**Kick-off: powered rehabilitation glove, left hand**

Our customer sells home therapy aids online. They want a powered glove that opens and closes a hand left weak by a stroke, so that people can exercise between clinic visits. It runs from a battery and is worn entirely on the hand and arm. Plan for 20,000 a year at a middle price.

What it must do:
- Fit a medium adult left hand, and go on with the help of the healthy hand only.
- Move each finger through at least 100 degrees in total, from fully open to closed, and the thumb through 90. It must drive both ways.
- Help hold a full cup of 0.3 kg, shared by five fingertips at 0.06 kg each.
- Close or open in about 2 seconds at the fastest and 8 at the slowest, with the two times set separately.
- Let the user rest chosen fingers while the others train.
- Stop at one press without relying on software. After a stop or a flat battery, the hand must come free.

Limits:
- 750 g for everything worn, of which 200 g on the hand.
- Anything carried on the arm stays within 190 x 100 x 50 mm, straps apart, and fits upper arms of 270 to 360 mm round.
- 3.7 V supply, 12 W at most, one hour's exercise per charge, charging by USB-C.
- No surface against the skin above 43 °C during that hour.
- It follows the customer's 433 MHz mirror glove for the healthy hand, which is supplied separately.

Parcels get thrown and users have one good hand, so the set must survive a 1 m drop. A snagged connection must not tear the glove. Returns for leaks or torn seams would eat the margin.

The maker moulds plastics and sews textiles. Its blow moulder takes no elastomers, and sewing is hand work, so hard parts should go onto flat cloth before the glove is made up.

# The design

**What the finger asks**

The worst joint is the middle finger's knuckle. A fingertip carrying 0.06 kg pulls with 0.59 N, about 97 mm from that joint when the finger is straight, so the knuckle needs 0.057 N m. The drive must also open the hand, and that rules out anything that only pulls one way.

Cables need two runs per finger, and the closing run lies in the palm, where the cup goes. A linkage with pins needs 13 hinges lined up with the joints of a hand I have never measured. Air on the back of the hand avoids both. A bellows over a joint lengthens under pressure while the cloth beneath keeps its length, so the finger curls. Vacuum shortens the bellows and opens the finger.

One bellows along the whole finger would be simpler, but a slender bellows buckles, and its buckling load falls with the square of its length. I use 13 short ones, 17, 20 and 22 mm long, between 18 rigid blocks sewn to the cloth. The thumb and little finger have two each and the others three.

The air line runs 7.8 mm above the cloth, and the cloth is 2 mm thick, so the lever to its middle is 8.8 mm. The folds are 14 mm over the crests and 9.8 mm over the roots, which gives a mean diameter of 11.3 mm in the wall. That is 100 mm², or 10 N at 100 kPa, and 10 N x 8.8 mm = 0.09 N m from straight. Vacuum at 50 kPa gives half of that for opening.

**A bellows that stretches by half**

A 60 degree bend needs 8.8 mm x 1.05 rad = 9.2 mm of stroke, from a bellows only 20 or 22 mm long. That calls for an elastomer: TPU of 80 Shore A with a 0.6 mm wall. The maker cannot blow it, so it is injection-moulded over a core. The core's 12.8 mm crests must leave through one neck. I make the wristward neck 9.8 mm outside with an 8.6 mm bore, so the warm part stretches by 49% as it comes off. The other neck stays at 7.7 mm.

Each neck is stretched over an acetal spigot. The block's ABS cover and base snap together and squeeze it there. Spigots in the middle blocks pass air on, and a plug ends each line.

Each middle block lies between two bellows whose thrusts roughly balance. A tip block has one bellows only, so its cover takes the whole push. Two rails on the tip base, 1 mm thick and 3 mm high, stand between the cover's end walls with 0.15 mm of play and carry that push into the cloth.

**Where the weight goes**

Pump, cell and three solenoid valves weigh 125 + 50 + 43 = 218 g, more than the whole allowance for the hand. They go in a case on the upper arm, and a single polyurethane hose of 6 x 4 mm, about 310 mm long, leads to a manifold over the wrist. No wire reaches the hand.

For resting single fingers I consider five electric valves. At 1.3 W each they add 6.5 W to the pump's 8 W and break the 12 W limit. Five hand-turned plug valves need no power. Each has a 15 mm knob with a fin that points along the open passage, and a greased silicone sleeve that seals the ports and holds the setting. With two ports, a shut valve would keep its finger's air after a stop. So each has a third port in the barrel's side and a T-shaped passage in its stem, which opens the finger to the room when its feed is shut. Halfway, all three ports are open a crack, so no setting traps air.

One diaphragm pump gives both pressure and vacuum. Its two ports rest on the room, and a solenoid on each connects it to the glove. A third solenoid vents the glove and is shut only while powered, so a stop or a flat cell lets the air out. The start key works its own latch and cuts the drive rail. The controller can turn that rail off but never on. A relief valve opens at 110 kPa.

**The snagged hose**

The hose plug has two sprung legs that catch behind the case's end wall. I aim for release at about 20 N, and everything on the glove must hold more. The glove's tubes, 5 x 3 mm, sit on barbs with two teeth of 3.9 mm.

A manifold hanging on its five tubes alone would lift and swing at every tug. Two woven polyester stays, 10 x 0.5 mm and 28 mm apart, loop round bars in its floor and are sewn to the cuff. They take lift, and share a level pull along the arm with the tubes.

**Case, cloth and making**

At 20,000 sets a year every plastic piece of my own is injection-moulded. The case is ABS with 2.4 mm walls, in two shells with a lip and four screws. The pump's motor lies in foam on two cradles. A third cradle stands 0.8 mm clear of the pump's head and meets it only in a fall. A bulkhead separates motor and cell, and 26 slots near the back's edges vent the case clear of the arm. Between them a die-cut pad of spacer mesh, 136 x 48 x 4 mm, is glued to the back.

Cuff, tab, strap and panels are die-cut from 2 mm neoprene, and the finger sleeves are 1.5 mm stretch fabric. The cuff opens under the wrist and a hook-taped tab draws it shut. The arm band's ends turn round bars in the case and hook onto themselves, so one hand can tighten them.

Pump, solenoids, cell, relief valve, inlet filter, sensor, radio receiver, switches, connectors, O-ring, tube and screws are bought.

Assembly starts flat:
1. Bases are tacked to the blanks, then the glove is sewn up.
2. Bellows and spigots are joined into chains and laid in the bases, the end plugs are pushed in, and the covers snap on.
3. The splitter gets its tubes in the open. The manifold sleeve, with its stays already threaded, slides over them, and the cap closes it.
4. The valves go on, the stays are sewn to the cuff, and the finger tubes and hose are connected.
5. In the case, the air parts and cell go into the rear shell, and the board into the front. The pad is stuck on once the case is shut, and leaves its screws free.

The leads and the sensor's tube lie in loops, so the front shell can lie open beside the rear one, for assembly and for repair.

**Check against the brief**

- Travel: met with nothing resisting, and air drives it both ways. The little finger has 55 + 60 = 115 degrees, the thumb 45 + 60 = 105, the others 160.
- Cup: missed at full bend. From straight the knuckle has 0.09 against 0.057 N m. At full bend the folds take back about half the push, which leaves some 0.045 N m. The curled fingertip, about 77 mm from the knuckle, asks as much. A bent knuckle with the rest of the finger straight asks 0.057, so there the target is missed about the cloth. Where the cloth gives, the turning point sinks toward the wearer's own joint and the lever grows. To be tested on hands. The 17 mm knuckle bellows must become softer, until its folds take back a third at most: 10 N x 8.8 mm x 2/3 = 0.059 N m, which is barely enough. The wall, folds and grade that give this have still to be worked out on mouldings. It may then arch more, so its torque must be measured at full bend and 100 kPa.
- Stroke time: to be tested. Filling the glove from vacuum takes about 68 cm³ of free air. At a mean 44 cm³/s that is 1.5 s. Opening and the 8 s strokes are still to be worked out from the pump's curve, as its flow fades toward 50 kPa of vacuum. Closing and opening have a key each.
- Resting fingers: met, as each of the five has its own valve.
- Stop: met. One press cuts the drive without software, and open fingers come free through the vent solenoid. A finger whose valve is shut is already open to the room through the third port.
- Mass: to be weighed. I expect 670 g in all, of which the glove's share, about 170 g, is an estimate.
- Arm unit: met, at 169 x 85.6 x 47.8 mm with the hose plug's grip and the pad.
- Arm sizes: the band is laid out for 240 to 400 mm round. To be tried on arms.
- Power: to be tested. Pump, one port solenoid and the vent take 2.2 + 0.35 + 0.2 = 2.75 A, or 10.2 W, which leaves 1.8 W for display and electronics.
- One hour: to be tested. The cell holds 3.7 V x 3.5 Ah = 13 Wh, or 65 minutes at the full 12 W. One of 3.2 Ah and the same size would hold 11.8 Wh, just under an hour. An aged cell holds less, and is to be tested too: once it has lost 8%, it misses the hour at 12 W. The mean draw of a real session must be worked out, and lowered if it asks more than an aged cell holds.
- USB-C and the 433 MHz receiver: to be tested. Both sit on the main board, the socket on its tongue at the key end. I don't know the mirror glove's signal, so the receiver takes both FSK and OOK, and the customer must give the code. Its aerial is to be a track on the board, which isn't in the model yet, and its range beside so much steel is part of the test.
- Skin temperature: to be tested. My rough estimate for the arm side is 40 to 44 °C, which straddles the limit. So the 4 mm mesh pad keeps the case off the arm, and the drive's cut-off over the motor is set to act before the pad's skin side reaches 43 °C. A plain 55 °C over the motor could come too late. The test must find the setting, and show whether the hour passes without tripping it. If not, the pump must draw less or the case needs more vents.
- 1 m drop, fit, and putting it on one-handed: to be tested.
- Snagging: to be tested, by measuring the plug's release against the weakest barb.
- Leaks and torn seams: not shown. At 2 s each way, an hour bends every bellows 900 times. The customer must say how many hours a set has to last, and bellows, necks and seams must then be cycled that long.
- Price: not costed.

One more weak spot: the longer bellows may arch near 100 kPa when a finger resists. A stiffer fold would cost stroke, so this stays open. First mouldings must yield a wall and grade that keep both the shape and the stroke, or the folds must be redrawn.

The model that follows doesn't have the softer knuckle bellows or the aerial yet. Both must be made before release.

design.py (build123d, millimetres) builds the pieces and their assembly, and ends with product, the parts list, where each made piece names the folder of its shop programs. Its other words: bodies: what moves as one, the first standing still; joins: how the copies of a body hold; joints: a tree, each at 0 in the pose drawn; stops: copies that meet at the end of a range; cables: drawn only; order: each copy with the way it comes from, and how far; show: about six seconds of the product at work; stands: false if it is held, hung or bolted down; mounted: what a wall, door or bench holds; slings: cloth or cord fast to two bodies; yearly: how many are made in a year; spec: the ratings, loads, sizes and flows of such a product; drives: what moves each axis; tools: tool points with their payload. Part 1 of 3:

FILE: design.py
"""Air-driven hand rehabilitation glove, left hand, with its arm-worn pump unit."""

import functools
import math

from build123d import *


DRAFT = 1
FINE_DRAFT = 0.6
SHUT_DRAFT = 3.5  # where steel shuts on steel
FOOT = (Align.CENTER, Align.CENTER, Align.MIN)
HEAD = (Align.CENTER, Align.CENTER, Align.MAX)

# ---- Finger chains: blocks, and the bellows between them
BLOCK_L = {"Root": 21, "Long": 18, "Short": 16, "Tip": 11}
BLOCK_W, BLOCK_H, BLOCK_WALL, BLOCK_CHAMFER = 14.5, 15, 1.2, 1.3
AIR_Z = 7.8  # the air passage over the cloth
SLIT_Y, SLIT_W, SLIT_SHARE = 3.2, 0.7, 0.48  # the slits' inner edge and width; their length over the block's
ROOF_RECESS = 0.2  # between the slits
CATCH_Z, CATCH_T = 12.1, 1  # a ledge hangs under each slit
BASE_W, BASE_T, TONGUE_Z, TONGUE_T = 11.8, 1.3, 6, 1.5  # base under each cover
SEWING_D, SEWING_END, SEWING_Y, THREAD_ROOM = 1.2, 1.9, 4.5, 0.4  # a bar tack from each corner's hole over the base's end
SEWING_MOUTH = 2.4  # behind the wide tongue the holes lie so far from the end, and the tack runs from one to the other
PRONG_Y, PRONG_T, PRONG_H, PRONG_BARB, PRONG_WINDOW = 4.05, 1.1, 13.2, 0.7, 1.8  # its prongs snap over the ledges
# A tip block has a bellows on one side only. Two rails on its base take the thrust from the cover's end walls, and sills under these keep the cover from rocking off the neck
RAIL_T, RAIL_H, RAIL_PLAY, RAIL_LEAD, SILL_H = 1, 3, 0.15, 0.3, 1.6
# The bellows are TPU of 80 Shore A. Each stretches to nearly one and a half times its length; near full pressure the longer ones arch over a finger that resists.
# They are injection-moulded, with a thicker wall and a softer grade than blown ones, as the shop's blow moulder takes no elastomer
BELLOWS = {"Short": (17, 9), "Medium": (20, 10), "Long": (22, 11)}  # length between the blocks, folds
BELLOWS_D, FOLD_ROOT_D, FOLD_T, FOLD_R, FOLD_CLEAR = 14, 9.8, 0.6, 0.4, 0.3  # FOLD_R: of each crest and root, in the middle of the wall
NECK_D, NECK_L, ARCH_D = 7.7, 3, 7.8  # each neck is stretched over a spigot, and cover and base squeeze it there
FLARE_D, FLARE_X = 9, 1.5  # its flared end is wedged between the spigot's cone and the block's wall
MOUTH = FOLD_ROOT_D - NECK_D  # the neck toward the wrist, and all that holds it, is so much wider: the mould's core leaves through it
SPIGOT_D, SPIGOT_PROUD, CONE_D, WAIST_D, SPIGOT_BORE, AIR_BORE = 6.9, 0.5, 8, 5.7, 4.2, 3
FOOT_T = 1.4  # a foot keeps each spigot but the inlet's, and so its bellows, from twisting
INLET_D, INLET_T, INLET_BELL = 10.5, 1.5, 0.7
INLET_DEPTH, INLET_BARB_L, STIRRUP = 10, 5.5, (2, 1.1)  # the tube runs through the flange onto a barb inside the block
BACK_BEND = 8  # each block leans back so far under vacuum
CLOTH_T, SLEEVE_T, HOOK_TAPE_T = 2, 1.5, 1
HINGE_DROP = AIR_Z + CLOTH_T / 2  # the bellows grows and the cloth keeps its length, so each segment turns about the cloth

# Root block's place, heading, rise and roll; blocks; bellows; sideways turn at each block; twist at the second; flexion at each bellows
FINGERS = {
    "thumb": ((37.5, -56, 83), (-38, -29, 50), ("Root", "Short", "Tip"), ("Medium", "Long"), (7, 4, -5), 0, (45, 60)),
    "index": ((61.5, -21.5, 99.5), (-10, 0, 18), ("Root", "Long", "Short", "Tip"), ("Short", "Medium", "Long"), (-5, 2, 3, -6), 0, (50, 55, 55)),
    "middle": ((64, 1.5, 105), (-7, 2, 11), ("Root", "Long", "Short", "Tip"), ("Short", "Long", "Long"), (7, 6, 9, 6), 0, (50, 55, 55)),
    "ring": ((55, 22.5, 102.5), (-5, 7, -8), ("Root", "Long", "Short", "Tip"), ("Short", "Medium", "Medium"), (7, 8, 8, 4), 0, (50, 55, 55)),
    "little": ((61.5, 39.5, 98.5), (18, 3, -23), ("Root", "Short", "Tip"), ("Medium", "Medium"), (11, 8, 9), 10, (55, 60)),
}
BEND_LEAN = {"thumb": 0, "index": -9, "middle": -11, "ring": 8, "little": 15}  # the fingers close side by side

# Seams are butted, glued and oversewn, as in a wet suit. The cuff's face is a loop pile, which hook tape holds on
WRIST_X, WRIST_Y, WRIST_Z = -9, -8, 77
SEAM_X, THUMB_SEAM = 74, 14  # where the black cuff ends, over the knuckles and along the thumb
# The cuff's sides round the wrist: angle from the top, distance from the wrist's middle, flare toward the fingers
LITTLE_SIDE = (84, 31, 20)
PALM = (180, 21, -1)
THUMB_SIDE = (-112, 29.5, 23)
CUFF_BENDS = (10, 25, 20, 25, 14, 22, 17, 9)  # radii, from the thumb over the back and round the palm
PALM_OPENING = [(38, 30), (42, 70), (58, 80), (80, 84), (80, 30)]  # x, z
CUFF_SLIT, CUFF_SLIT_Y = 0.8, -5  # the cuff opens under the wrist
# Each panel: its outline, and the lines (a point and a heading) beyond which its right and left edges roll down round the finger
EDGE_R = 7
PANELS = {
    ("thumb", 0): ([(5, -11), (45, -10.7), (45, 20), (40, 21.5), (27, 27), (5, 27)], (40, -4, 3), (40, 15, -38)),
    ("index", 0): ([(-5, -45), (22, -40), (28, -18), (36, -13), (45, -10), (45, 25), (-5, 25)], None, None),
    ("middle", 0): ([(0, -25), (45, -25), (45, 25), (0, 25)], None, None),
    ("ring", 0): ([(0, -25), (45, -25), (45, 25), (0, 25)], None, None),
    ("little", 0): ([(0, -20), (34, -20), (45, -11), (45, 9), (30, 11.5), (0, 15)], None, (39, 4.5, -7)),
    ("index", 1): ([(-5, -14), (0, -12.5), (14, -10.5), (26, -11), (38, -13.2), (45, -12), (45, 10.5), (33, 11), (23, 18.5), (-5, 17.5)], (38, -6.5, 11), (38, 5.5, -38)),
    ("middle", 1): ([(-5, -12.5), (20, -17.5), (22, -15), (33, -13.5), (45, -13), (45, 10.5), (31, 10), (21, 12.5), (-5, 14.5)], (40, -6.5, 30), (40, 4.5, -24)),
    ("ring", 1): ([(-5, -12), (26, -16), (28, -13.5), (38, -12.5), (45, -12), (45, 11), (20, 11), (13, 14), (-5, 16.5)], (38, -6, 40), (38, 5, -20)),
}
# Finger stalls: length, half width, crown radius, height over the seam, sleeve's depth at its mouth and its tip
STALLS = {"Finger": (51.5, 11.5, 7, 4.5, 15, 10), "Thumb": (50, 14.5, 8, 5, 17, 12)}
STALL_SET = {"thumb": (4.5, -5), "index": (-2, -5), "middle": (-1.5, -1), "ring": (0.5, 2), "little": (-1, 6)}  # shift, turn
SLEEVE_LEAD, SLEEVE_FLARE = 7, 1.2
STRAP_AT, STRAP_TURN, STRAP_W, STRAP_RUN, STRAP_R, STRAP_FOLD = (-1, -22.5), -11, 23, 30.5, 4.5, 135
STRAP_TAIL = 30  # sewn to the palm
PATCH, PATCH_X = 14.5, 1
TAB_X, TAB_W, TAB_END_Z = 14, 22, 92
TAB_TIP, TAB_TAPE = 7, (18, 22, 2)  # hook tape under it, behind a tip to pull it off by
TAB_ROOT_Y = -18  # sewn beyond the cuff's opening, which it draws shut
THREAD_D, ZIGZAG = 0.4, (1.2, 1.5)  # the seam's half width and step
STALL_STITCH = (42, 60)  # the fingertips' stitches run between these angles down the crown
SEAMS = {"thumb": (-8, 20), "index": (-16, 10), "middle": (-9, 9), "ring": (-9, 8)}

# ---- Finger valves: place, heading, rise, roll
VALVES = {"thumb": ((20.8, -41.5, 101), (-70, -25, 10)), "index": ((25.5, -16, 109), (-7, -6, -4)), "middle": ((27.3, 0, 114), (10, 0, -5)),
          "ring": ((23, 15.4, 110.8), (35, -9, -5)), "little": ((33.4, 31.4, 106.5), (27, -7, 12))}  # no tube bends tighter than R10
BARREL_D, BARREL_BORE, BARREL_TOP, BARREL_LOW, BARREL_RIM = 9.2, 6.2, 6.4, -7, 1.8
STUB_D, FLANGE_X, FLANGE_D, FLANGE_T, VALVE_END, VALVE_BORE = 5.4, 6, 9, 1.2, 11.2, 1.6
PLUG_D, STEM_D, STEM_L, LUG_W = 5.9, 4.2, 6.8, 1.4
SEAL_D, SEAL_BORE, SEAL_L, SEAL_HOLE = 6.5, 3.9, 4.4, 2  # the stem turns in a greased silicone sleeve, which seals the three ports and keeps the setting
SEAL_KEY_W, SEAL_KEY_SPAN = 1.4, 7.6  # two keys hold the sleeve still in the body
SNAP_D, SNAP_L, LEG_W, LEG_T = 6.7, 1.2, 3, 0.85
KNOB_D, KNOB_T, FIN_H, FIN_REACH, FIN_T, RIB_PITCH = 15, 1.8, 8.5, 8.5, 3.6, 4.2
VALVE_TURN = 90
TUBE_D, TUBE_BORE, HOSE_D, HOSE_BORE = 5, 3, 6, 4
BARB_L, BARB_GRIP, BARB_STEP = 4, 0.3, 0.2
GLOVE_BARB_D = 3.9  # the glove's tubes sit on two high teeth, so that the hose plug lets go before any one of them

# ---- Manifold
MANIFOLD_AT = ((-30, -6.3, 123.5), (2.7, -15.5, 2))
MANIFOLD_L, MANIFOLD_W, MANIFOLD_H, MANIFOLD_R, MANIFOLD_WALL = 34, 57, 18, 7, 1.4
PORT_PITCH, CAP_LEAD = 9, (2, 0.6)  # the second: a lead-in for the cap, which also clears its gate
LID_X, LID_T, PLENUM_L, PLENUM_H, PLENUM_WALL, LEDGE = 13, 1.5, 8, 8, 1.3, 0.7  # splitter in the sleeve
OUTLET_L, HOSE_BARB_L, WELD_RIDGE = 6, 7, 0.4
# Two stays of woven polyester tape, hot-cut against fraying, tie the manifold to the cuff: it can't lift or swing on its tubes, and they share the hose's pull.
# Each is looped round a bar in the sleeve's floor, bar-tacked to itself along its tail, and sewn taut to the cuff along both edges, up to the root blocks
STAYS, STAY_W, STAY_T = {"index": -14, "ring": 14}, 10, 0.5  # the finger whose side of the cuff it lies on, and its place across the sleeve
STAY_DROP, STAY_R, STAY_TAIL, STAY_END = 12, 1.5, 20, 76  # its angle under the floor; its bends; how far its tail runs from the bar, and its foot from the sleeve's rear
STAY_BAR_X, STAY_BAR, STAY_SLOT = 21, 4, (3, STAY_W + 2)
HOSE_VIA = [(-90, -3, 138), (-170, 6, 136), (-252, -8, 122)]

# ---- Control unit. Its x runs from the hose end to the keys; z = 0 is the joint of its shells
CASE_L, CASE_W, CASE_H, CASE_R, CASE_WALL, CAP_T = 162, 85.6, 43.8, 16, 2.4, 2.2
CASE_OVAL = 1  # its long edges are rounded so much further across than down
END_X, FLOOR = CASE_L / 2 - CAP_T, CASE_H / 2 - CASE_WALL
LIP_H, LIP_PLAY, RIB_T = 1.5, 0.2, 1.3
CASE_SCREWS = [(sx * 73, sy * 26) for sx in (-1, 1) for sy in (-1, 1)]
CAP_PIN_Y, CAP_PIN_D = 16, 3
WINDOW_X, WINDOW_L, WINDOW_W, WINDOW_R, WINDOW_T, WINDOW_SEAT = -27.5, 97, 75, 9, 1.2, 18.5
KEYS_X, KEYPAD, KEYPAD_R, KEY_BAR, START_KEY_D, KEY_SWITCH = 48, 46, 13, 3, 16, 12.5
KEY_EDGE, KEY_CORNER, KEY_WALL, KEY_FLANGE, KEY_PLAY, KEY_FLOAT = 0.3, 1.5, 1.2, 0.9, 0.25, 0.35  # the keys lie flush with the face
BAND_W, BAND_T, BAND_SLOT, SLOT_H, BINDING_W = 84, 3, 88, 4.4, 6
# Each end of the band goes up a channel from the back, out of the slot and down over itself. It fits arms of 240 to 400 round
CHANNEL_Y, CHANNEL_W, CHANNEL_WALL, BAND_LEAN = 37.6, 3.6, 1.5, (-14, 20)  # the last: where the band leaves the channel, and its radius there
ARM_R, TAIL_ANGLE, TAPE_ANGLE, TAPE_W = 45, 58, 40, 72  # hook tape under each tail
ARM_PAD = (136, 48, 4)  # spacer mesh on the back, clear of the vents and the screws
ARM_Z, BAR_Y, BAR_Z = -CASE_H / 2 - ARM_PAD[2] - ARM_R, CHANNEL_Y + 1.5 * BAND_T, -SLOT_H / 2 - BAND_T  # the middles of the arm and of the band's turn
VENTS, VENT = [(x, sy * 28.5) for x in (*range(-64, -47, 4), *range(6, 42, 5)) for sy in (-1, 1)], (8, 1.6)  # in the back, clear of the arm
UNIT_AT = (-268, -160, ARM_R + BAND_T - ARM_Z)

# From here on, the inside of the unit
BOARD_Z, BOARD_T, BOARD_X, BOARD_W, BOARD_TONGUE = 13.6, 1.6, (-67, 66), 62, (79.6, 15)
BOARD_HOLE, POWER_PIN_HOLE = 2.7, 1.7
BOARD_SCREWS = [(x, sy * 26.5) for x in (-59, 19, 60) for sy in (-1, 1)]
MASK_X, MASK_L, MASK_W, MASK_PEGS, MASK_PEG_D = -23, 66, 42, [(-53, 18), (-23, -18)], 2
DIGITS, DIGIT_Y, SEGMENT = (-47, -34, -13, 1), -2.5, (5, 1.7)  # minutes, opening time, closing time
SEGMENTS = [(0, 7.6, 0), (4.2, 3.8, 90), (4.2, -3.8, 90), (0, -7.6, 0), (-4.2, -3.8, 90), (-4.2, 3.8, 90), (0, 0, 0)]
SIGNS, SIGN_Y = (-45, -34, -23, -8, -4, 0, 4), 13  # three modes, four bars of charge
LAMPS = [(x + u, DIGIT_Y + v, turn) for x in DIGITS for u, v, turn in SEGMENTS] + [(x, SIGN_Y, 90) for x in SIGNS]
USB_MOUTH, USB_Z = (9.4, 3.7, 0.8), BOARD_Z + BOARD_T + 1.65  # takes a USB Type-C receptacle, 8.94 x 3.2 over its shell
USB_SOCKET, USB_PROUD = (7.3, 8.94, 3.2), 0.9  # the second: over the end of the board's tongue
RECEIVER, RECEIVER_X = (16, 16, 1.8), 19.5  # between the light mask and the key switches
PUMP_X, PUMP_Z, PUMP_HEAD, PUMP_HEAD_L, PUMP_HEAD_R, MOTOR_D, MOTOR_L, PUMP_PORT_Y, PUMP_PORT_L = -22.5, -3.6, 29, 30, 5, 27.7, 33, 4, 7
TAG = (9, 5)  # the motor's terminals, beside and over its shaft
CELL_X, CELL_Z, CELL_D, CELL_L = 57.2, -5, 18.8, 69  # an 18650 cell with its protection
FOAM_T, FOAM_SQUEEZE, FOAM_WRAP, PUMP_FOAM_W = 1.5, 0.4, 350, 16
CLAMP_X, CLAMP_W, CLAMP_T, CLAMP_EAR = 16, 10, 1.5, 20.5
KEEL_Y, STOP_Y, STOP_L = (-12, -9, 9, 12), (-6, 0, 6), 14  # ribs along the floor take a drop from both ends of the pump's head
CRADLE_DROPS, HEAD_CRADLE_X, HEAD_PLAY = (3, 6), -11, 0.8  # the cradles' tops under the pump's axis; the head meets its own only at a knock
SOLENOID_X, SOLENOID_Y, SOLENOID_D, COIL, SOLENOID_PORT, SOLENOID_LUG = -41, 26, 13, (20, 14, 13), 10.5, (12, 10.3)
CROSS_X, CROSS_REACH, CROSS_LUG, LUG_T, SOCKET_D, SOCKET_BORE, SOCKET_L = -62.5, 10, (-71, 9), 1.5, 10, 7, 13.5
O_RING_D, O_RING_CORD, RING_X, GROOVE_W = 4.5, 1.5, 11.3, 2
# The plug's shoulder stops on the end wall. Its two legs catch anywhere round the hole in that wall, and let go at about 20 N
LATCH_BORE, LATCH_DEPTH, LATCH_L, LATCH_BARB, GRIP_D, GRIP_L = 7.8, 8.5, 7.2, 0.5, 9.2, 9
RELIEF_Z, FILTER_X, FILTER_L = -7.5, SOLENOID_X + SOLENOID_D / 2 + COIL[0], 11
DUMP_X, DUMP_BODY, DUMP_LUG = CROSS_X + 8, (16, 8, 10), (6.5, 7.5)  # the vent valve
SENSOR_AT, SENSOR_W, SENSOR_H, SENSOR_PORT, SENSOR_Z = (-56, -11.5), 12, 6.2, (6.5, 2), BOARD_Z - 4  # its ports' length and offset
SENSE_D, SENSE_BORE, SENSE_R, SENSE_LOOP_Y, NIPPLE_L, TOWER_W = 4, 2.5, 8, 31, 5, 4.6
# Plugs in a row under the board's edge: x, poles, pitch, width, height as mated. JST VH for the cell and the pump, XH for the three valves
PLUGS, PLUG_Y = {"cell": (37.5, 3, 3.96, 8.5, 16.5), "pump": (26.6, 2, 3.96, 8.5, 16.5), "valves": (5, 6, 2.5, 5.8, 9.8)}, -26
POWER_LEAD_D, LEAD_D = 1.6, 1  # 20 and 26 AWG
SMALL_SCREW, CASE_SCREW = (2.2, 6.5, 4.2, 1.8), (2.9, 9.5, 5.5, 2.4)  # thread, length, head, its height
PILOT = 0.84  # at the mouth of a cored hole, over the screw's diameter
SWITCH_W, SWITCH_H, SWITCH_BODY, SWITCH_BUTTON, SWITCH_SPAN, SWITCH_TRAVEL = 6, 4.3, 3.5, 3.5, 9, 0.25
SWITCHES = [(KEYS_X, 0)] + [(KEYS_X + sx * KEY_SWITCH, sy * KEY_SWITCH) for sx, sy in ((1, 1), (-1, 1), (-1, -1), (1, -1))]


def placed(at, attitude):
    heading, rise, roll = attitude
    return Pos(at) * Rot(Z=heading) * Rot(Y=-rise) * Rot(X=roll)


def point(place, x=0, y=0, z=0):
    return (place * Pos(x, y, z)).position


def lean(height, angle=DRAFT):
    return height * math.tan(math.radians(angle))


def across(place):
    """The plane square to a place's x."""
    return Plane(place * Rot(Y=90))


@functools.cache
def chain(finger):
    """Places along one finger: its blocks and the cloth between them, on the cloth's top, and its bellows."""
    at, attitude, blocks, bellows, turns, twist, _ = FINGERS[finger]
    seats, spans = [placed(at, attitude)], [placed(at, attitude) * Rot(Z=turns[0] / 2)]
    for k, kind in enumerate(bellows):
        step = (BLOCK_L[blocks[k]] + BLOCK_L[blocks[k + 1]]) / 2 + BELLOWS[kind][0] + lean(AIR_Z, BACK_BEND / 2) * min(k + 1, 2)
        turn, back, roll = Rot(Z=turns[k + 1] / 2), Rot(Y=-BACK_BEND / 2), Rot(X=twist / 2 * (k == 0))
        seats.append(spans[k] * Pos(step) * turn * back * roll)
        spans.append(seats[-1] * roll * back * turn)
    folds = []
    for k in range(len(bellows)):
        a = point(seats[k], BLOCK_L[blocks[k]] / 2 - BLOCK_WALL, 0, AIR_Z)
        b = point(seats[k + 1], BLOCK_WALL - BLOCK_L[blocks[k + 1]] / 2, 0, AIR_Z)
        way = (b - a).normalized()
        folds.append(Plane((a + b) / 2, way, way.cross(Plane(spans[k]).y_dir)).location)
    return seats, spans[:-1], folds


def stall_place(finger):
    shift, turn = STALL_SET[finger]
    return chain(finger)[1][-1] * Pos(0, shift) * Rot(Z=turn)


def strap_place():
    return chain("index")[1][0] * Pos(STRAP_AT) * Rot(Z=STRAP_TURN)


def spun(outline, plane=Plane.XY, mode=Mode.ADD):
    """Revolves an outline of (length, radius) about the plane's x."""
    with BuildSketch(plane) as section:
        Polygon(*outline, align=None)
    return revolve(section.sketch, Axis(plane.origin, plane.x_dir), mode=mode)


def cored_bore(mouth, floor, d, plane=Plane.XY):
    """A drafted bore along the plane's x, of that diameter at its floor."""
    spun([(mouth, 0), (mouth, d / 2 + lean(abs(floor - mouth), FINE_DRAFT)), (floor, d / 2), (floor, 0)], plane, Mode.SUBTRACT)


def barb(start, length, bore):
    """Outline of a barb for a tube of that bore, from its root to its tip; the length may be negative."""
    r = (bore + BARB_GRIP) / 2
    return [(start, r), (start + 0.55 * length, r), (start + 0.55 * length, r + BARB_STEP), (start + length, r - 0.1)]


def glove_barb(start, length):
    """The same for the glove's tubes, which a tug at the hose can reach."""
    root, *_, tip = barb(start, length, TUBE_BORE)
    return [root, *[(start + share * length, r) for share in (0.3, 0.6) for r in (root[1], GLOVE_BARB_D / 2)], tip]


def winding(bends, shift=0):
    """A line from one point to another round bends, so far to the left. Each bend is a centre and a radius, which is positive to the left and 0 at the ends."""
    runs = []
    for (a, first), (b, second) in zip(bends, bends[1:]):
        slope = math.atan2((b - a).Y, (b - a).X) + math.asin((first - second) / (b - a).length)
        right = Vector(math.sin(slope), -math.cos(slope))
        runs.append(Edge.make_line(a + right * (first - shift), b + right * (second - shift)))
    return Wire(runs + [Edge.make_tangent_arc(a @ 1, a % 1, b @ 0) for a, b in zip(runs, runs[1:])])


# ---- Blocks and bellows


def wider(way):
    """A block's front end (1) takes a bellows' wide neck, and its rear end (-1) a narrow one or the inlet."""
    return MOUTH if way > 0 else 0


def make_cover(kind):
    length, slit = BLOCK_L[kind], SLIT_SHARE * BLOCK_L[kind]
    roof = BLOCK_H - BLOCK_WALL - ROOF_RECESS
    with BuildPart() as cover:
        with BuildSketch():
            Rectangle(length, BLOCK_W)
        extrude(amount=BLOCK_H, taper=FINE_DRAFT)
        top = cover.faces().sort_by(Axis.Z)[-1].edges()
        chamfer(top.filter_by(Axis.X), BLOCK_CHAMFER)
        with BuildPart(mode=Mode.SUBTRACT) as room:
            with BuildSketch():
                Rectangle(length - 2 * BLOCK_WALL, BLOCK_W - 2 * BLOCK_WALL)
            extrude(amount=roof, taper=FINE_DRAFT)
            chamfer(room.faces().sort_by(Axis.Z)[-1].edges().filter_by(Axis.X), BLOCK_CHAMFER - 0.9)
        with Locations((0, 0, BLOCK_H)):
            Box(slit, 2 * SLIT_Y, ROOF_RECESS, align=HEAD, mode=Mode.SUBTRACT)
        add(arches(kind), mode=Mode.SUBTRACT)
        with BuildSketch(Plane.YZ):  # ledges for the base's prongs
            edge = SLIT_Y + SLIT_W - 0.05
            Polygon((SLIT_Y, roof), (SLIT_Y - CATCH_T, roof), (SLIT_Y - CATCH_T, CATCH_Z - CATCH_T), (SLIT_Y, CATCH_Z - CATCH_T), (edge, CATCH_Z - 0.4), (edge, CATCH_Z), (SLIT_Y, CATCH_Z), align=None)
            mirror(about=Plane.YZ)
        extrude(amount=slit / 2, both=True)
        add(slits(kind), mode=Mode.SUBTRACT)
    return cover.part


def arches(kind):
    """The openings over the bellows' necks and the base's ends."""
    with BuildPart(mode=Mode.PRIVATE) as openings:
        with BuildSketch(Plane.YZ):
            Trapezoid(BASE_W + 0.25, BASE_T + THREAD_ROOM, 90 - DRAFT, align=(Align.CENTER, Align.MIN))
        extrude(amount=BLOCK_L[kind] / 2 + BLOCK_WALL, both=True)
        for side in (-1,) if kind == "Tip" else (-1, 1):
            arch = ARCH_D + wider(side)
            with BuildSketch(Plane.YZ.offset(side * BLOCK_L[kind] / 2)):
                Trapezoid(arch + 2 * lean(AIR_Z, SHUT_DRAFT), AIR_Z, 90 - SHUT_DRAFT, align=(Align.CENTER, Align.MIN))
                with Locations((0, AIR_Z)):
                    Circle(arch / 2)
            extrude(amount=BLOCK_WALL + 0.4, both=True)
    return openings.part


def slits(kind):
    """They free the ledges in the mould."""
    with BuildPart(mode=Mode.PRIVATE) as blades:
        with Locations((0, 0, CATCH_Z)):
            with GridLocations(0, 2 * SLIT_Y + SLIT_W, 1, 2):
                Box(SLIT_SHARE * BLOCK_L[kind], SLIT_W, BLOCK_H - CATCH_Z, align=FOOT)
    return blades.part


def trim_to_prongs(kind):
    with BuildSketch(Plane.XZ) as side:
        Trapezoid(SLIT_SHARE * BLOCK_L[kind] + 0.2, PRONG_H, 90 - SHUT_DRAFT, align=(Align.CENTER, Align.MIN))
    extrude(side.sketch, BLOCK_W, both=True, mode=Mode.INTERSECT)


def prong_windows(kind):
    """The room under the prongs' barbs, down through the base."""
    under = CATCH_Z + 0.05
    with BuildPart(mode=Mode.PRIVATE) as windows:
        with BuildSketch(Plane.YZ):
            Polygon((PRONG_Y + lean(under, FINE_DRAFT), 0), (PRONG_Y, under), (PRONG_Y - PRONG_WINDOW + lean(under, SHUT_DRAFT), under), (PRONG_Y - PRONG_WINDOW, 0), align=None)
            mirror(about=Plane.YZ)
        extrude(amount=BLOCK_L[kind], both=True)
        trim_to_prongs(kind)
    return windows.part


def make_base(kind):
    length, under = BLOCK_L[kind], CATCH_Z + 0.05
    root, tip = PRONG_Y + lean(under, FINE_DRAFT), PRONG_Y - PRONG_BARB
    with BuildPart() as base:
        with BuildSketch(Plane.YZ):  # prongs
            Polygon((root, 0), (root + PRONG_T + 0.1, 0), (PRONG_Y + PRONG_T - 0.1, PRONG_H), (PRONG_Y, PRONG_H), (tip, under + 0.3), (tip, under), (PRONG_Y, under), align=None)
            mirror(about=Plane.YZ)
        extrude(amount=length, both=True)
        trim_to_prongs(kind)
        Box(length, BASE_W, BASE_T, align=FOOT)
        add(prong_windows(kind), mode=Mode.SUBTRACT)
        if kind == "Tip":
            with BuildPart() as rails:
                Box(length - 2 * (BLOCK_WALL + RAIL_PLAY), BASE_W, RAIL_H, align=FOOT)
                chamfer(rails.faces().sort_by(Axis.Z)[-1].edges(), RAIL_LEAD)
                Box(length, BASE_W, SILL_H, align=FOOT)
                Box(length, BASE_W - 2 * RAIL_T, RAIL_H, align=FOOT, mode=Mode.SUBTRACT)
        for side in (-1,) if kind == "Tip" else (-1, 1):  # tongues close the cover's arches under the necks
            arch, middle = ARCH_D + wider(side), side * (length - TONGUE_T) / 2
            with BuildSketch():
                with Locations((middle, 0)):
                    Rectangle(TONGUE_T, arch)
            extrude(amount=TONGUE_Z, taper=FINE_DRAFT)
            with Locations((middle, 0, AIR_Z)):
                Cylinder(arch / 2, TONGUE_T, rotation=(0, 90, 0), mode=Mode.SUBTRACT)
        with Locations((SEWING_END - length / 2, 0), (length / 2 - (SEWING_END if kind == "Tip" else SEWING_MOUTH), 0)):
            with GridLocations(0, 2 * SEWING_Y, 1, 2):
                Cylinder(SEWING_D / 2, RAIL_H, align=FOOT, mode=Mode.SUBTRACT)
    return base.part


def bellows_body(kind, side):
    """All that lies within the bellows' outside (1), the middle of its wall (0) or its inside (-1)."""
    length, folds = BELLOWS[kind]
    half, flare = length / 2 - FOLD_CLEAR, length / 2 + FLARE_X
    bend = lambda x, d, way: (Vector(x, (d - FOLD_T) / 2 + way * FOLD_R), way * FOLD_R)
    neck = [bend(-length / 2 - NECK_L, FLARE_D, 0), bend(-flare - 1, FLARE_D, -1), bend(-flare, NECK_D, 1), bend(-half, NECK_D, 1)]
    waves = [bend(k * half / folds - half, *((BELLOWS_D, -1) if k % 2 else (FOLD_ROOT_D, 1))) for k in range(1, 2 * folds)]
    mouth = [(at + Vector(0, MOUTH / 2), radius) for at, radius in neck]
    skin = winding(mouth + waves + [(Vector(-at.X, at.Y), radius) for at, radius in neck[::-1]], side * FOLD_T / 2)
    with BuildPart(mode=Mode.PRIVATE) as body:
        with BuildSketch():
            with BuildLine():
                add(skin)
                Polyline(skin @ 0, ((skin @ 0).X, 0), ((skin @ 1).X, 0), skin @ 1)
            make_face()
        revolve(axis=Axis.X)
    return body.part


def make_bellows(kind):
    with BuildPart() as bellows:
        add(bellows_body(kind, 1))
        add(bellows_body(kind, -1), mode=Mode.SUBTRACT)
    return bellows.part


def spigot_end(kind, way=1):
    """Outline of a spigot from its waist, over its cone and under a bellows' neck, to its lead-in just outside the block."""
    face = BLOCK_L[kind] / 2
    cone, end = face - FLARE_X - 1, face + SPIGOT_PROUD
    waist, crest, seat = cone - 0.9 - wider(way) / 4, CONE_D + wider(way), SPIGOT_D + wider(way)
    return [(way * x, d / 2) for x, d in ((waist, WAIST_D), (cone - 0.4, crest), (cone, crest), (cone + 0.4, seat), (face - 0.1, seat), (end, seat - 0.8), (end, 0))]


def spigot_bore(kind, way, floor):
    """Wide under the bellows' neck and narrow in the waist, so that the wall stays even."""
    face = BLOCK_L[kind] / 2
    cored_bore(way * (face + SPIGOT_PROUD), way * (face - NECK_L + 0.5), SPIGOT_BORE + wider(way))
    cored_bore(way * face, floor, AIR_BORE - 0.2)


def spigot_foot(x):
    with BuildSketch(Plane.YZ.offset(x)) as plate:
        Rectangle(WAIST_D - 0.2, AIR_Z - BASE_T - 0.1, align=(Align.CENTER, Align.MAX))
    extrude(plate.sketch, FOOT_T / 2, both=True)


def make_through_spigot(kind):
    with BuildPart() as spigot:
        spun(spigot_end(kind, -1)[::-1] + spigot_end(kind))
        spigot_foot(0)
        for way in (-1, 1):
            spigot_bore(kind, way, 0)
    return spigot.part


def make_inlet_spigot():
    """Two flanges hold it in the block's wall. A stirrup joins them to the barb, and leaves room for the tube."""
    face, hole, shank = -BLOCK_L["Root"] / 2, TUBE_D / 2 + 0.15, ARCH_D / 2 - 0.1
    mouth, inner = face - INLET_T, face + TONGUE_T + 0.3
    floor, (wide, thick) = mouth + INLET_DEPTH, STIRRUP
    collar = floor - INLET_BARB_L
    with BuildPart() as spigot:
        spun([(mouth, hole + 0.4), (mouth, INLET_D / 2 - 1), (mouth + 0.8, INLET_D / 2), (face, INLET_D / 2), (face, shank), (inner, shank), (inner, FLARE_D / 2),
              (collar, FLARE_D / 2), (collar, hole), (mouth + INLET_BELL, hole + 0.05)])
        with BuildSketch(Plane.XZ):
            Polygon(*[(x, z * (hole + 0.3 + thick)) for x, z in ((collar, -1), (floor + thick, -1), (floor + thick, 1), (collar, 1))], align=None)
            with Locations((floor, 0)):
                Rectangle(INLET_DEPTH, 2 * (hole + 0.3), align=(Align.MAX, Align.CENTER), mode=Mode.SUBTRACT)
        extrude(amount=wide / 2, both=True)
        spun([(collar, 0), *glove_barb(floor, -INLET_BARB_L)[::-1], (floor, WAIST_D / 2), *spigot_end("Root")])
        spigot_bore("Root", 1, floor + INLET_T)
        cored_bore(collar, floor + INLET_T, VALVE_BORE)
    return spigot.part


def make_end_plug():
    """Pressure pushes it against the tip cover's end wall."""
    end = BLOCK_L["Tip"] / 2 - BLOCK_WALL - 0.3
    with BuildPart() as plug:
        spun([*spigot_end("Tip", -1)[::-1], (end, WAIST_D / 2), (end, 0)])
        spigot_foot(end - FOOT_T / 2)
        spigot_bore("Tip", -1, end - 1.5)
    return plug.part


# ---- Cloth


def drape(sides, radii):
    """The faces of a cloth that lies on flat sides, with a round bend from each to the next."""
    reach = 130
    flats, bends = [Face.make_rect(2 * reach, 2 * reach, side) for side in sides], []
    for k, radius in enumerate(radii):
        n = (k + 1) % len(sides)
        a, b = sides[k].z_dir, sides[n].z_dir
        way = a.cross(b).normalized()
        centre = sides[k].offset(-radius).intersect(sides[n].offset(-radius)).position
        centre += way * (way.dot(sides[k].origin - centre) - reach)
        arc = Edge.make_three_point_arc(centre + a * radius, centre + (a + b).normalized() * radius, centre + b * radius)
        bends.append(Face.extrude(arc, way * 2 * reach))
        flats[k] = flats[k].split(Plane(centre, z_dir=way.cross(a)), Keep.BOTTOM)
        flats[n] = flats[n].split(Plane(centre, z_dir=way.cross(b)), Keep.TOP)
    return flats + bends


def cloth(faces, kept, thickness=CLOTH_T):
    """The cloth under those faces, trimmed to what lies in kept, its edges square to it."""
    skin = Shell([part for face in faces for part in (face.intersect(kept) or ShapeList()).faces()])
    with BuildPart() as piece:
        add(Solid.thicken(skin, -thickness))
    return piece.part


def wrist_side(angle, distance, flare):
    return Plane(Pos(WRIST_X, WRIST_Y, WRIST_Z) * Rot(X=-angle) * Pos(0, 0, distance) * Rot(Y=-flare))


def cuff_sides():
    return [Plane(chain(f)[0][0]) for f in FINGERS] + [wrist_side(*side) for side in (LITTLE_SIDE, PALM, THUMB_SIDE)]


@functools.cache
def cuff_zone():
    with BuildPart(mode=Mode.PRIVATE) as zone:
        with Locations((WRIST_X, WRIST_Y, WRIST_Z)):
            Box(SEAM_X - WRIST_X, 220, 160, align=(Align.MIN, Align.CENTER, Align.CENTER))
        split(bisect_by=across(chain("thumb")[1][0] * Pos(THUMB_SEAM)), keep=Keep.BOTTOM)
    return zone.part


def make_cuff():
    with BuildPart() as kept:
        add(cuff_zone())
        with BuildSketch(Plane.XZ):
            Polygon(*PALM_OPENING, align=None)
        extrude(amount=100, both=True, mode=Mode.SUBTRACT)
        with Locations(wrist_side(*PALM).location * Pos(0, CUFF_SLIT_Y)):
            Box(200, CUFF_SLIT, 10, mode=Mode.SUBTRACT)
    return cloth(drape(cuff_sides(), CUFF_BENDS), kept.part)


def tab_layer(count, top, thickness, end, outline):
    """A layer of the wrist tab, over so many of the cuff's sides. It lies on the palm, and rises from there by its hook tape."""
    with BuildPart() as kept:
        with BuildSketch(Plane.XZ.offset(-TAB_ROOT_Y)):
            with Locations((TAB_X, end - outline.bounding_box().max.Y)):
                add(outline)
        extrude(amount=-90)
    heights = [top + HOOK_TAPE_T] * (count - 1) + [top]
    sides = [side.offset(height) for side, height in zip(cuff_sides()[-1 - count:], heights)]
    return cloth(drape(sides, [radius + height for radius, height in zip(CUFF_BENDS[-1 - count:], heights[1:])]), kept.part, thickness)


def make_wrist_tab():
    return tab_layer(3, CLOTH_T, CLOTH_T, TAB_END_Z, SlotOverall(80, TAB_W, rotation=90))


def make_tab_hook_tape():
    return tab_layer(2, 0, HOOK_TAPE_T, TAB_END_Z - TAB_TIP, RectangleRounded(*TAB_TAPE))


def make_panel(finger, k):
    outline, right, left = PANELS[finger, k]
    spans, names = chain(finger)[1], list(FINGERS)
    here = spans[k].inverse()
    with BuildPart() as kept:
        with BuildSketch():
            Polygon(*outline, align=None)
        extrude(amount=EDGE_R - 1, both=True)
        split(bisect_by=across(here * (spans[k + 1] if k + 2 < len(spans) else stall_place(finger))), keep=Keep.BOTTOM)
        if k:
            split(bisect_by=Plane.YZ)
        else:
            add(cuff_zone().moved(here), mode=Mode.SUBTRACT)
            for other in names:  # seams with the panels beside it
                if abs(names.index(other) - names.index(finger)) == 1:
                    split(bisect_by=Plane(here * chain(other)[0][0]), keep=Keep.BOTTOM)
    edge = lambda line, side: [Plane(Pos(line[:2]) * Rot(Z=line[2]) * Rot(X=-90 * side)).offset(EDGE_R)] if line else []
    sides = edge(right, -1) + [Plane.XY] + edge(left, 1)
    return cloth(drape(sides, [EDGE_R] * (len(sides) - 1)), kept.part)


def crown_flat(kind):
    """Half the width of the flat on a fingertip's back."""
    _, half, radius, height, *_ = STALLS[kind]
    return half - math.sqrt(radius**2 - (radius - height)**2)


def crown(kind, inset=0):
    """The back of a fingertip, running on behind the stall's start and under its seam."""
    length, half, radius, *_ = STALLS[kind]
    wide = crown_flat(kind) + radius
    with BuildPart(mode=Mode.PRIVATE) as back:
        with BuildSketch(Plane.XY.offset(-inset)):
            with Locations((length - half + wide - inset, 0)):
                SlotOverall(2 * length, 2 * (wide - inset), align=(Align.MAX, Align.CENTER))
        extrude(amount=-2 * radius)
        fillet(back.faces().sort_by(Axis.Z)[-1].edges(), radius - inset)
    return back.part


def make_stall_back(kind):
    with BuildPart() as back:
        add(crown(kind))
        add(crown(kind, CLOTH_T), mode=Mode.SUBTRACT)
        split(bisect_by=Plane.YZ)
        split(bisect_by=Plane.XY.offset(-STALLS[kind][3]))
    return back.part


def pad(kind, inset=0):
    """The underside of a fingertip, about the stall's seam."""
    length, half, _, _, mouth, tip = STALLS[kind]
    straight = length - half
    with BuildPart(mode=Mode.PRIVATE) as finger:
        for x, wide, deep in ((-SLEEVE_LEAD - 3, half + SLEEVE_FLARE, mouth), (straight, half, tip)):
            with BuildSketch(Plane.YZ.offset(x)):
                with BuildLine():
                    side = Spline([((wide - inset) * math.cos(math.radians(a)), (inset - deep) * math.sin(math.radians(a))) for a in range(0, 91, 15)], tangents=((0, -1), (-1, 0)))
                    Polyline(side @ 1, (0, 0), side @ 0)
                make_face()
        loft(ruled=True)
        revolve(finger.faces().sort_by(Axis.X)[-1], Axis((straight, 0, 0), (0, 0, -1)), 90)
        mirror(about=Plane.XZ)
    return finger.part


def make_sleeve(kind):
    with BuildPart() as sleeve:
        add(pad(kind))
        add(pad(kind, SLEEVE_T), mode=Mode.SUBTRACT)
        split(bisect_by=Plane.YZ.offset(-SLEEVE_LEAD))
    return sleeve.part


def make_web_strap():
    top = HOOK_TAPE_T + CLOTH_T
    palm = Plane(strap_place().inverse() * wrist_side(*PALM).offset(CLOTH_T).location)
    web = Plane(Pos(STRAP_RUN - STRAP_R, 0, top - STRAP_R) * Rot(Y=STRAP_FOLD)).offset(STRAP_R)
    with BuildPart() as kept:
        with BuildSketch():
            with Locations((-STRAP_W / 2, 0)):
                RectangleRounded(100, STRAP_W, 0.4 * STRAP_W, align=(Align.MIN, Align.CENTER))
        extrude(amount=2 * top, both=True)
        with Locations((-STRAP_TAIL, 0, -top)):
            Box(100, STRAP_W, 60, align=(Align.MIN, Align.CENTER, Align.MAX))
    return cloth(drape([Plane.XY.offset(top), web, palm], [STRAP_R, 3 * STRAP_R]), kept.part)


def make_hook_patch():
    with BuildPart() as patch:
        with BuildSketch():
            RectangleRounded(PATCH + 2, PATCH + 2, 1.5)
        extrude(amount=HOOK_TAPE_T)
    return patch.part


# ---- Valves, tubes and manifold

UPRIGHT = Plane((0, 0, 0), (0, 0, 1), (0, 1, 0))


def tapered(z, d):
    """A point on the valve's taper, which has that diameter at the passage."""
    return z, d / 2 + lean(z, FINE_DRAFT)


def keyways():
    """The room for the seal's keys, open to the top."""
    with BuildPart(mode=Mode.PRIVATE) as ways:
        with BuildSketch(Plane.XY.offset(-SEAL_L / 2)):
            Rectangle(SEAL_KEY_W, SEAL_KEY_SPAN - 0.1)
        extrude(amount=BARREL_TOP + SEAL_L / 2, taper=-FINE_DRAFT)
    return ways.part


def make_valve_body():
    with BuildPart() as valve:
        spun([(0, 0), (0, STUB_D / 2), (FLANGE_X, STUB_D / 2), (FLANGE_X, FLANGE_D / 2), (FLANGE_X + FLANGE_T, FLANGE_D / 2), *glove_barb(FLANGE_X + FLANGE_T, BARB_L), (VALVE_END, 0)])
        mirror(about=Plane.YZ)
        spun([(BARREL_LOW, 0), (BARREL_LOW, BARREL_D / 2 - 0.1), (0, BARREL_D / 2), (BARREL_TOP, BARREL_D / 2 - 0.1), (BARREL_TOP, 0)], UPRIGHT)
        mouth = BARREL_TOP - BARREL_RIM
        spun([(BARREL_LOW, 0), tapered(BARREL_LOW, BARREL_BORE), tapered(mouth - 0.8, BARREL_BORE), (mouth, BARREL_BORE / 2 + 0.25), (BARREL_TOP, BARREL_BORE / 2 + 0.3), (BARREL_TOP, 0)], UPRIGHT, Mode.SUBTRACT)
        for side in (-1, 1):
            cored_bore(side * VALVE_END, 0, VALVE_BORE)
        cored_bore(BARREL_D, 0, VALVE_BORE, Plane((0, 0, 0), (0, 1, 0), (0, 0, 1)))  # the third port, to the room
        with PolarLocations(0, 2):  # the knob's lugs run a quarter turn in these notches
            with Locations((LUG_W / 2, LUG_W / 2, mouth)):
                Box(BARREL_D, BARREL_D, BARREL_RIM, align=(Align.MAX, Align.MAX, Align.MIN), mode=Mode.SUBTRACT)
        add(keyways(), mode=Mode.SUBTRACT)
    return valve.part

def make_valve_knob():
    under, r = BARREL_TOP + 0.1, PLUG_D / 2
    top, catch, stem = under + KNOB_T, BARREL_LOW - 0.2, STEM_L / 2
    groove = [tapered(-stem, PLUG_D), (-stem, STEM_D / 2), (stem, STEM_D / 2), tapered(stem, PLUG_D)]
    with BuildPart() as knob:
        spun([(catch - SNAP_L, 0), (catch - SNAP_L, r - 0.05), (catch - 0.3, SNAP_D / 2), (catch, SNAP_D / 2), tapered(catch, PLUG_D), *groove, tapered(under, PLUG_D),
              (under + 0.25, KNOB_D / 2), (top - 0.4, KNOB_D / 2), (top, KNOB_D / 2 - 0.5), (top + 0.35, 0)], UPRIGHT)
        with BuildPart():  # the fin points along the open passage
            with BuildSketch(Plane.XZ) as fin:
                Polygon((1.2 - KNOB_D / 2, top - 0.2), (KNOB_D / 2 - 0.8, top - 0.2), (FIN_REACH, top + FIN_H - 1), (FIN_REACH - 1, top + FIN_H), (2.5 - KNOB_D / 2, top + FIN_H - 1.5), align=None)
                fillet(fin.vertices().sort_by(Axis.Y)[2:], 1.2)
            extrude(amount=FIN_T / 2, both=True)
            with BuildSketch(Plane.YZ):
                with Locations((0, top - 0.2)):
                    Trapezoid(FIN_T, FIN_H + 0.2, 83, align=(Align.CENTER, Align.MIN))
            extrude(amount=KNOB_D, both=True, mode=Mode.INTERSECT)
        with Locations((0.5, 0, top)):
            with GridLocations(RIB_PITCH, 0, 3, 1):
                Cone(FIN_T / 2 + 0.5, FIN_T / 2 - 0.3, FIN_H - 2, align=FOOT)
        with Locations((0, 0, under + 0.3)):
            Box(BARREL_D - 0.2, LUG_W, BARREL_RIM + 0.2, align=HEAD)
        Cylinder(VALVE_BORE / 2, PLUG_D + 1, rotation=(0, 90, 0), mode=Mode.SUBTRACT)
        Cylinder(VALVE_BORE / 2, PLUG_D, rotation=(90, 0, 0), align=FOOT, mode=Mode.SUBTRACT)  # a quarter turn on, this branch meets the finger's port
        with Locations((0, 0, stem + 0.9)):  # cored out under the disc
            with GridLocations(0, PLUG_D + 2.4, 1, 2):
                Box(PLUG_D + 1, PLUG_D, under - stem - 0.9, align=FOOT, mode=Mode.SUBTRACT)
        with BuildSketch(Plane.XY.offset(-stem - 0.9)):  # two barbed legs are left of its end
            Circle(SNAP_D)
            with GridLocations(PLUG_D - 2 * LEG_T - 0.1 + SNAP_D, 0, 2, 1):
                Rectangle(SNAP_D, LEG_W, mode=Mode.SUBTRACT)
        extrude(amount=catch - SNAP_L, mode=Mode.SUBTRACT)
    return knob.part


def make_valve_seal():
    with BuildPart() as seal:
        Cylinder(SEAL_D / 2, SEAL_L)
        chamfer(seal.edges().group_by(Axis.Z)[0], 0.3)
        Box(SEAL_KEY_W, SEAL_KEY_SPAN, SEAL_L)
        Cylinder(SEAL_BORE / 2, SEAL_L, mode=Mode.SUBTRACT)
        Cylinder(SEAL_HOLE / 2, SEAL_D, rotation=(0, 90, 0), mode=Mode.SUBTRACT)
        Cylinder(SEAL_HOLE / 2, SEAL_D, rotation=(-90, 0, 0), align=FOOT, mode=Mode.SUBTRACT)  # to the room, through one key
    return seal.part


def make_o_ring():
    with BuildPart() as ring:
        Torus((O_RING_D + O_RING_CORD) / 2, O_RING_CORD / 2)
    return ring.part


def make_tube(start, end, on_start, on_end, d, bore, via=()):
    """A tube from the root of one barb to the root of the next; both places' x runs with it."""
    a, b = Plane(start), Plane(end)
    with BuildPart() as tube:
        with BuildLine() as way:
            Line(point(start, -on_start), a.origin)
            Spline(a.origin, *via, b.origin, tangents=(a.x_dir, b.x_dir))
            Line(b.origin, point(end, on_end))
        with BuildSketch(across(start * Pos(-on_start))):
            Circle(d / 2)
            Circle(bore / 2, mode=Mode.SUBTRACT)
        sweep(path=way.wire())
    return tube.part


def port_y(finger):
    return (list(FINGERS).index(finger) - 2) * PORT_PITCH


def make_feed_tube(finger):
    outlet = LID_X + LID_T + PLENUM_L
    return make_tube(placed(*MANIFOLD_AT) * Pos(MANIFOLD_L - 0.5, port_y(finger)), placed(*VALVES[finger]) * Pos(-VALVE_END), MANIFOLD_L - 0.5 - outlet, BARB_L, TUBE_D, TUBE_BORE)


def make_finger_tube(finger):
    mouth = chain(finger)[0][0] * Pos(INLET_BELL - BLOCK_L["Root"] / 2 - INLET_T, 0, AIR_Z)
    return make_tube(placed(*VALVES[finger]) * Pos(VALVE_END), mouth, BARB_L, INLET_DEPTH - INLET_BELL, TUBE_D, TUBE_BORE)


def manifold_section(x, inset):
    """The sleeve's section at x, so far inside its skin."""
    inset += lean(x, FINE_DRAFT)
    with BuildSketch(Plane.YZ.offset(x)) as section:
        RectangleRounded(MANIFOLD_W - 2 * inset, MANIFOLD_H - 2 * inset, MANIFOLD_R - inset)
    return section.sketch


def manifold_slice(start, end, inset, mode=Mode.ADD):
    return loft([manifold_section(start, inset), manifold_section(end, inset)], ruled=True, mode=mode)


def make_manifold_sleeve():
    with BuildPart() as sleeve:
        manifold_slice(0, MANIFOLD_L, 0)
        fillet(sleeve.faces().sort_by(Axis.X)[-1].edges(), 1.2)
        manifold_slice(0, LID_X + LID_T, MANIFOLD_WALL, Mode.SUBTRACT)
        loft([manifold_section(0, MANIFOLD_WALL - CAP_LEAD[1]), manifold_section(CAP_LEAD[0], MANIFOLD_WALL)], ruled=True, mode=Mode.SUBTRACT)
        manifold_slice(LID_X + LID_T, MANIFOLD_L - MANIFOLD_WALL, MANIFOLD_WALL + LEDGE, Mode.SUBTRACT)
        with Locations([(MANIFOLD_L, port_y(f)) for f in FINGERS]):
            Cylinder(TUBE_D / 2 + 0.25, 4 * MANIFOLD_WALL, rotation=(0, 90, 0), mode=Mode.SUBTRACT)
        with BuildSketch(Plane.XY.offset(-MANIFOLD_H / 2)):  # a slot on each side of each stay's bar
            with Locations([(STAY_BAR_X, y) for y in STAYS.values()]):
                with GridLocations(STAY_BAR + STAY_SLOT[0], 0, 2, 1):
                    RectangleRounded(*STAY_SLOT, 0.8)
        extrude(amount=2 * MANIFOLD_WALL, taper=DRAFT, mode=Mode.SUBTRACT)
    return sleeve.part


def make_stay(finger):
    """About the sleeve's rear, at the stay's place across it."""
    floor = MANIFOLD_WALL + LEDGE
    level, turn = lean(STAY_BAR_X, FINE_DRAFT) + (floor - MANIFOLD_H) / 2, floor / 2 + STAY_T
    rear, front = (Vector(STAY_BAR_X + side * (STAY_BAR - floor + STAY_T) / 2, level) for side in (-1, 1))
    on_run = lambda along, over: rear + Vector(along, over - turn).rotate(Axis.Z, -STAY_DROP)
    tail, joint = STAY_T + 0.1, STAY_BAR + STAY_SLOT[0] / 2
    line = [(on_run(joint, 0), 0), (rear, -turn), (front, -turn), (on_run(joint, tail + STAY_R), STAY_R), (on_run(STAY_TAIL, tail), 0)]
    left, right = winding(line, STAY_T / 2), winding(line, -STAY_T / 2)
    under = on_run(0, -STAY_T / 2)
    run = Plane(Pos(under.X, 0, under.Y) * Rot(Y=180 + STAY_DROP))
    cuff = Plane((placed(*MANIFOLD_AT) * Pos(0, STAYS[finger])).inverse() * chain(finger)[0][0] * Rot(X=180))
    with BuildPart() as kept:
        with Locations((STAY_BAR_X, 0)):
            Box(STAY_END - STAY_BAR_X, STAY_W, 3 * MANIFOLD_H, align=(Align.MIN, Align.CENTER, Align.CENTER))
    foot = cloth(drape([run, cuff], [2 * STAY_R]), kept.part, STAY_T)
    with BuildPart() as stay:
        with BuildSketch(Plane.XZ):
            with BuildLine():
                add([left, right])
                for end in (0, 1):
                    Line(left @ end, right @ end)
            make_face()
        extrude(amount=STAY_W / 2, both=True)
        add(foot)
    return stay.part


def make_manifold_cap():
    with BuildPart() as cap:
        manifold_slice(0.3, LID_X, MANIFOLD_WALL + 0.1)
        with BuildSketch(Plane.YZ.offset(LID_X)):
            inset = 2 * MANIFOLD_WALL
            RectangleRounded(MANIFOLD_W - 2 * inset, MANIFOLD_H - 2 * inset, MANIFOLD_R - inset)
        extrude(amount=0.3 + MANIFOLD_WALL - LID_X, taper=FINE_DRAFT, mode=Mode.SUBTRACT)
        Cylinder(HOSE_D / 2 + 0.2, 4 * MANIFOLD_WALL, rotation=(0, 90, 0), mode=Mode.SUBTRACT)
    return cap.part


def make_splitter_lid():
    with BuildPart() as lid:
        manifold_slice(LID_X, LID_X + LID_T, MANIFOLD_WALL + 0.2)
        spun([(LID_X, 0), *barb(LID_X, -HOSE_BARB_L, HOSE_BORE), (LID_X - HOSE_BARB_L, 0)])
        with BuildSketch(Plane.YZ.offset(LID_X + LID_T)):  # a pilot for the weld
            SlotCenterToCenter(4 * PORT_PITCH, PLENUM_H - 2 * PLENUM_WALL - 0.3)
        extrude(amount=3 * WELD_RIDGE)
        cored_bore(LID_X + LID_T + 3 * WELD_RIDGE, LID_X - HOSE_BARB_L, VALVE_BORE + 0.2)
    return lid.part


def make_splitter():
    start = LID_X + LID_T
    front = start + PLENUM_L
    with BuildPart() as splitter:
        with BuildSketch(Plane.YZ.offset(start + WELD_RIDGE)):
            SlotCenterToCenter(4 * PORT_PITCH, PLENUM_H)
        extrude(amount=PLENUM_L - WELD_RIDGE, taper=DRAFT)
        with BuildSketch(Plane.YZ.offset(start + WELD_RIDGE)):  # the ridge melts down in the ultrasonic weld, but is drawn as moulded
            SlotCenterToCenter(4 * PORT_PITCH, PLENUM_H - 2 * PLENUM_WALL + 1.3)
        extrude(amount=-WELD_RIDGE, taper=45)
        for finger in FINGERS:
            row = Plane((0, port_y(finger), 0))
            spun([(front, 0), *glove_barb(front, OUTLET_L), (front + OUTLET_L, 0)], row)
            spun([(start, 0), (start, 0.75), (front + OUTLET_L, 0.65), (front + OUTLET_L, 0)], row, Mode.SUBTRACT)
        with BuildSketch(Plane.YZ.offset(start)):
            SlotCenterToCenter(4 * PORT_PITCH, PLENUM_H - 2 * PLENUM_WALL)
        extrude(amount=PLENUM_L - PLENUM_WALL, taper=DRAFT, mode=Mode.SUBTRACT)
    return splitter.part


# ---- Control unit


def case_section(inset, side, height, radius):
    half, down = CASE_W / 2 - inset - lean(height - radius), side * (height - radius)
    with BuildSketch(mode=Mode.PRIVATE) as section:
        with BuildLine():
            edge = EllipticalCenterArc((half - radius - CASE_OVAL, down), radius + CASE_OVAL, radius, start_angle=0, arc_size=90 * side)
            ends = edge.vertices().sort_by(Axis.X)
            Polyline(ends[0], (0, side * height), (0, 0), (CASE_W / 2 - inset, 0), ends[1])
        make_face()
        mirror(about=Plane.YZ)
    return section.sketch


@functools.cache
def half_case(inset, side=1, height=None, radius=None):
    """The front (1) or rear (-1) half of the case as a solid, so far inside its skin."""
    height, half = height or CASE_H / 2 - inset, END_X - inset
    with BuildPart(mode=Mode.PRIVATE) as case:
        with BuildSketch(Plane.YZ):
            add(case_section(inset, side, height, radius or CASE_R - inset))
        extrude(amount=CASE_L, both=True)
        with BuildSketch(Plane.XZ):
            Polygon(*[(-half, 0), (half, 0), (half - lean(height + 1), side * (height + 1)), (lean(height + 1) - half, side * (height + 1))][::side], align=None)
        extrude(amount=CASE_W, both=True, mode=Mode.INTERSECT)
    return case.part


def stand(plan, tip, side):
    """A drafted rib or boss of that plan, from its tip's height to the wall of the front (1) or rear (-1) shell."""
    with BuildPart(mode=Mode.PRIVATE) as rib:
        for face in plan.faces():
            extrude(face.moved(Pos(0, 0, tip)), CASE_H / 2 - side * tip, dir=(0, 0, side), taper=-FINE_DRAFT)
        add(half_case(CASE_WALL - 0.3, side), mode=Mode.INTERSECT)
    return rib.part


def plan_of(places, length, width=None):
    """Rectangles, or circles if no width is given, at those places."""
    with BuildSketch(mode=Mode.PRIVATE) as plan:
        with Locations(places):
            Rectangle(length, width) if width else Circle(length / 2)
    return plan.sketch


def corner_posts(d):
    with BuildSketch(mode=Mode.PRIVATE) as plan:
        for x, y in CASE_SCREWS:
            with Locations((x + math.copysign(5, x), y)):
                SlotCenterToCenter(10, d)
    return plan.sketch


def pilots(places, mouth, floor, screw):
    with BuildSketch(Plane.XY.offset(mouth)) as holes:
        with Locations(places):
            Circle(PILOT * screw[0] / 2)
    extrude(holes.sketch, abs(floor - mouth), dir=(0, 0, math.copysign(1, floor - mouth)), taper=FINE_DRAFT, mode=Mode.SUBTRACT)


def window_plan(play=0):
    with BuildSketch(mode=Mode.PRIVATE) as plan:
        with Locations((WINDOW_X, 0)):
            RectangleRounded(WINDOW_L + 2 * play, WINDOW_W + 2 * play, WINDOW_R + play)
    return plan.sketch


def key_plan(kind, grow=0):
    """The start key, or one of the four round it, about the keypad's middle."""
    with BuildSketch(mode=Mode.PRIVATE) as plan:
        if kind == "Start":
            Circle(START_KEY_D / 2 + grow)
        else:
            with Locations((KEY_BAR / 2 - grow, KEY_BAR / 2 - grow)):
                Rectangle(*[(KEYPAD - KEY_BAR) / 2 + 2 * grow] * 2, align=Align.MIN)
            fillet(plan.vertices().sort_by_distance((0, 0))[-1], KEYPAD_R + grow)
            Circle(START_KEY_D / 2 + KEY_BAR - grow, mode=Mode.SUBTRACT)
            fillet([corner for corner in plan.vertices() if min(corner.X, corner.Y) < KEY_BAR], KEY_CORNER + grow)
    return plan.sketch


@functools.cache
def joint_openings(side):
    """What passes through the walls at the shells' joint: the band, the caps' pins, the hose plug and the charging socket."""
    with BuildPart(mode=Mode.PRIVATE) as ways:
        for way in (-1, 1):
            with BuildSketch(Plane.XZ.offset(way * CASE_W / 2)):
                SlotOverall(BAND_SLOT, SLOT_H)
            extrude(amount=CASE_W / 2 - CHANNEL_Y, both=True)
            with BuildSketch(Plane.YZ.offset(way * END_X)):
                with GridLocations(2 * CAP_PIN_Y, 0, 2, 1):
                    Circle(CAP_PIN_D / 2 + 0.1)
                if way < 0:
                    Circle(LATCH_BORE / 2)
                elif side > 0:
                    Trapezoid(BOARD_TONGUE[1] + 3.2, USB_Z + USB_MOUTH[1] / 2, 90 - SHUT_DRAFT, align=(Align.CENTER, Align.MIN))
            extrude(amount=CASE_WALL + 0.6, both=True)
    return ways.part


def joint_ring(inset, height, mode):
    with BuildSketch() as ring:
        Rectangle(2 * (END_X - inset), CASE_W - 2 * inset)
        Rectangle(2 * (END_X - CASE_WALL), CASE_W - 2 * CASE_WALL, mode=Mode.SUBTRACT if mode == Mode.ADD else Mode.ADD)
    extrude(ring.sketch, height, mode=mode)


@functools.cache
def band_channels():
    """They run from the back up to the band's bars."""
    with BuildPart(mode=Mode.PRIVATE) as channels:
        with BuildSketch():
            with GridLocations(0, 2 * CHANNEL_Y, 1, 2):
                Rectangle(BAND_SLOT, CHANNEL_W)
        extrude(amount=-CASE_H / 2, taper=-FINE_DRAFT)
    return channels.part


def bar_edges():
    """What is taken off the top of each bar, for the band to turn round it."""
    with BuildPart(mode=Mode.PRIVATE) as edges:
        with BuildSketch(Plane.YZ):
            with Locations((CHANNEL_Y + CHANNEL_W / 2 - 0.2, BAR_Z)):
                Rectangle(BAR_Y - CHANNEL_Y - CHANNEL_W / 2, -BAR_Z, align=Align.MIN)
            with Locations((BAR_Y, BAR_Z)):
                Circle(BAND_T, mode=Mode.SUBTRACT)
            mirror(about=Plane.YZ)
        extrude(amount=(BAND_W + 1) / 2, both=True)
    return edges.part


def cell_room():
    return Pos(CELL_X, 0, CELL_Z) * Cylinder(CELL_D / 2 + FOAM_T - FOAM_SQUEEZE, CELL_L + 0.4, rotation=(90, 0, 0), mode=Mode.PRIVATE)
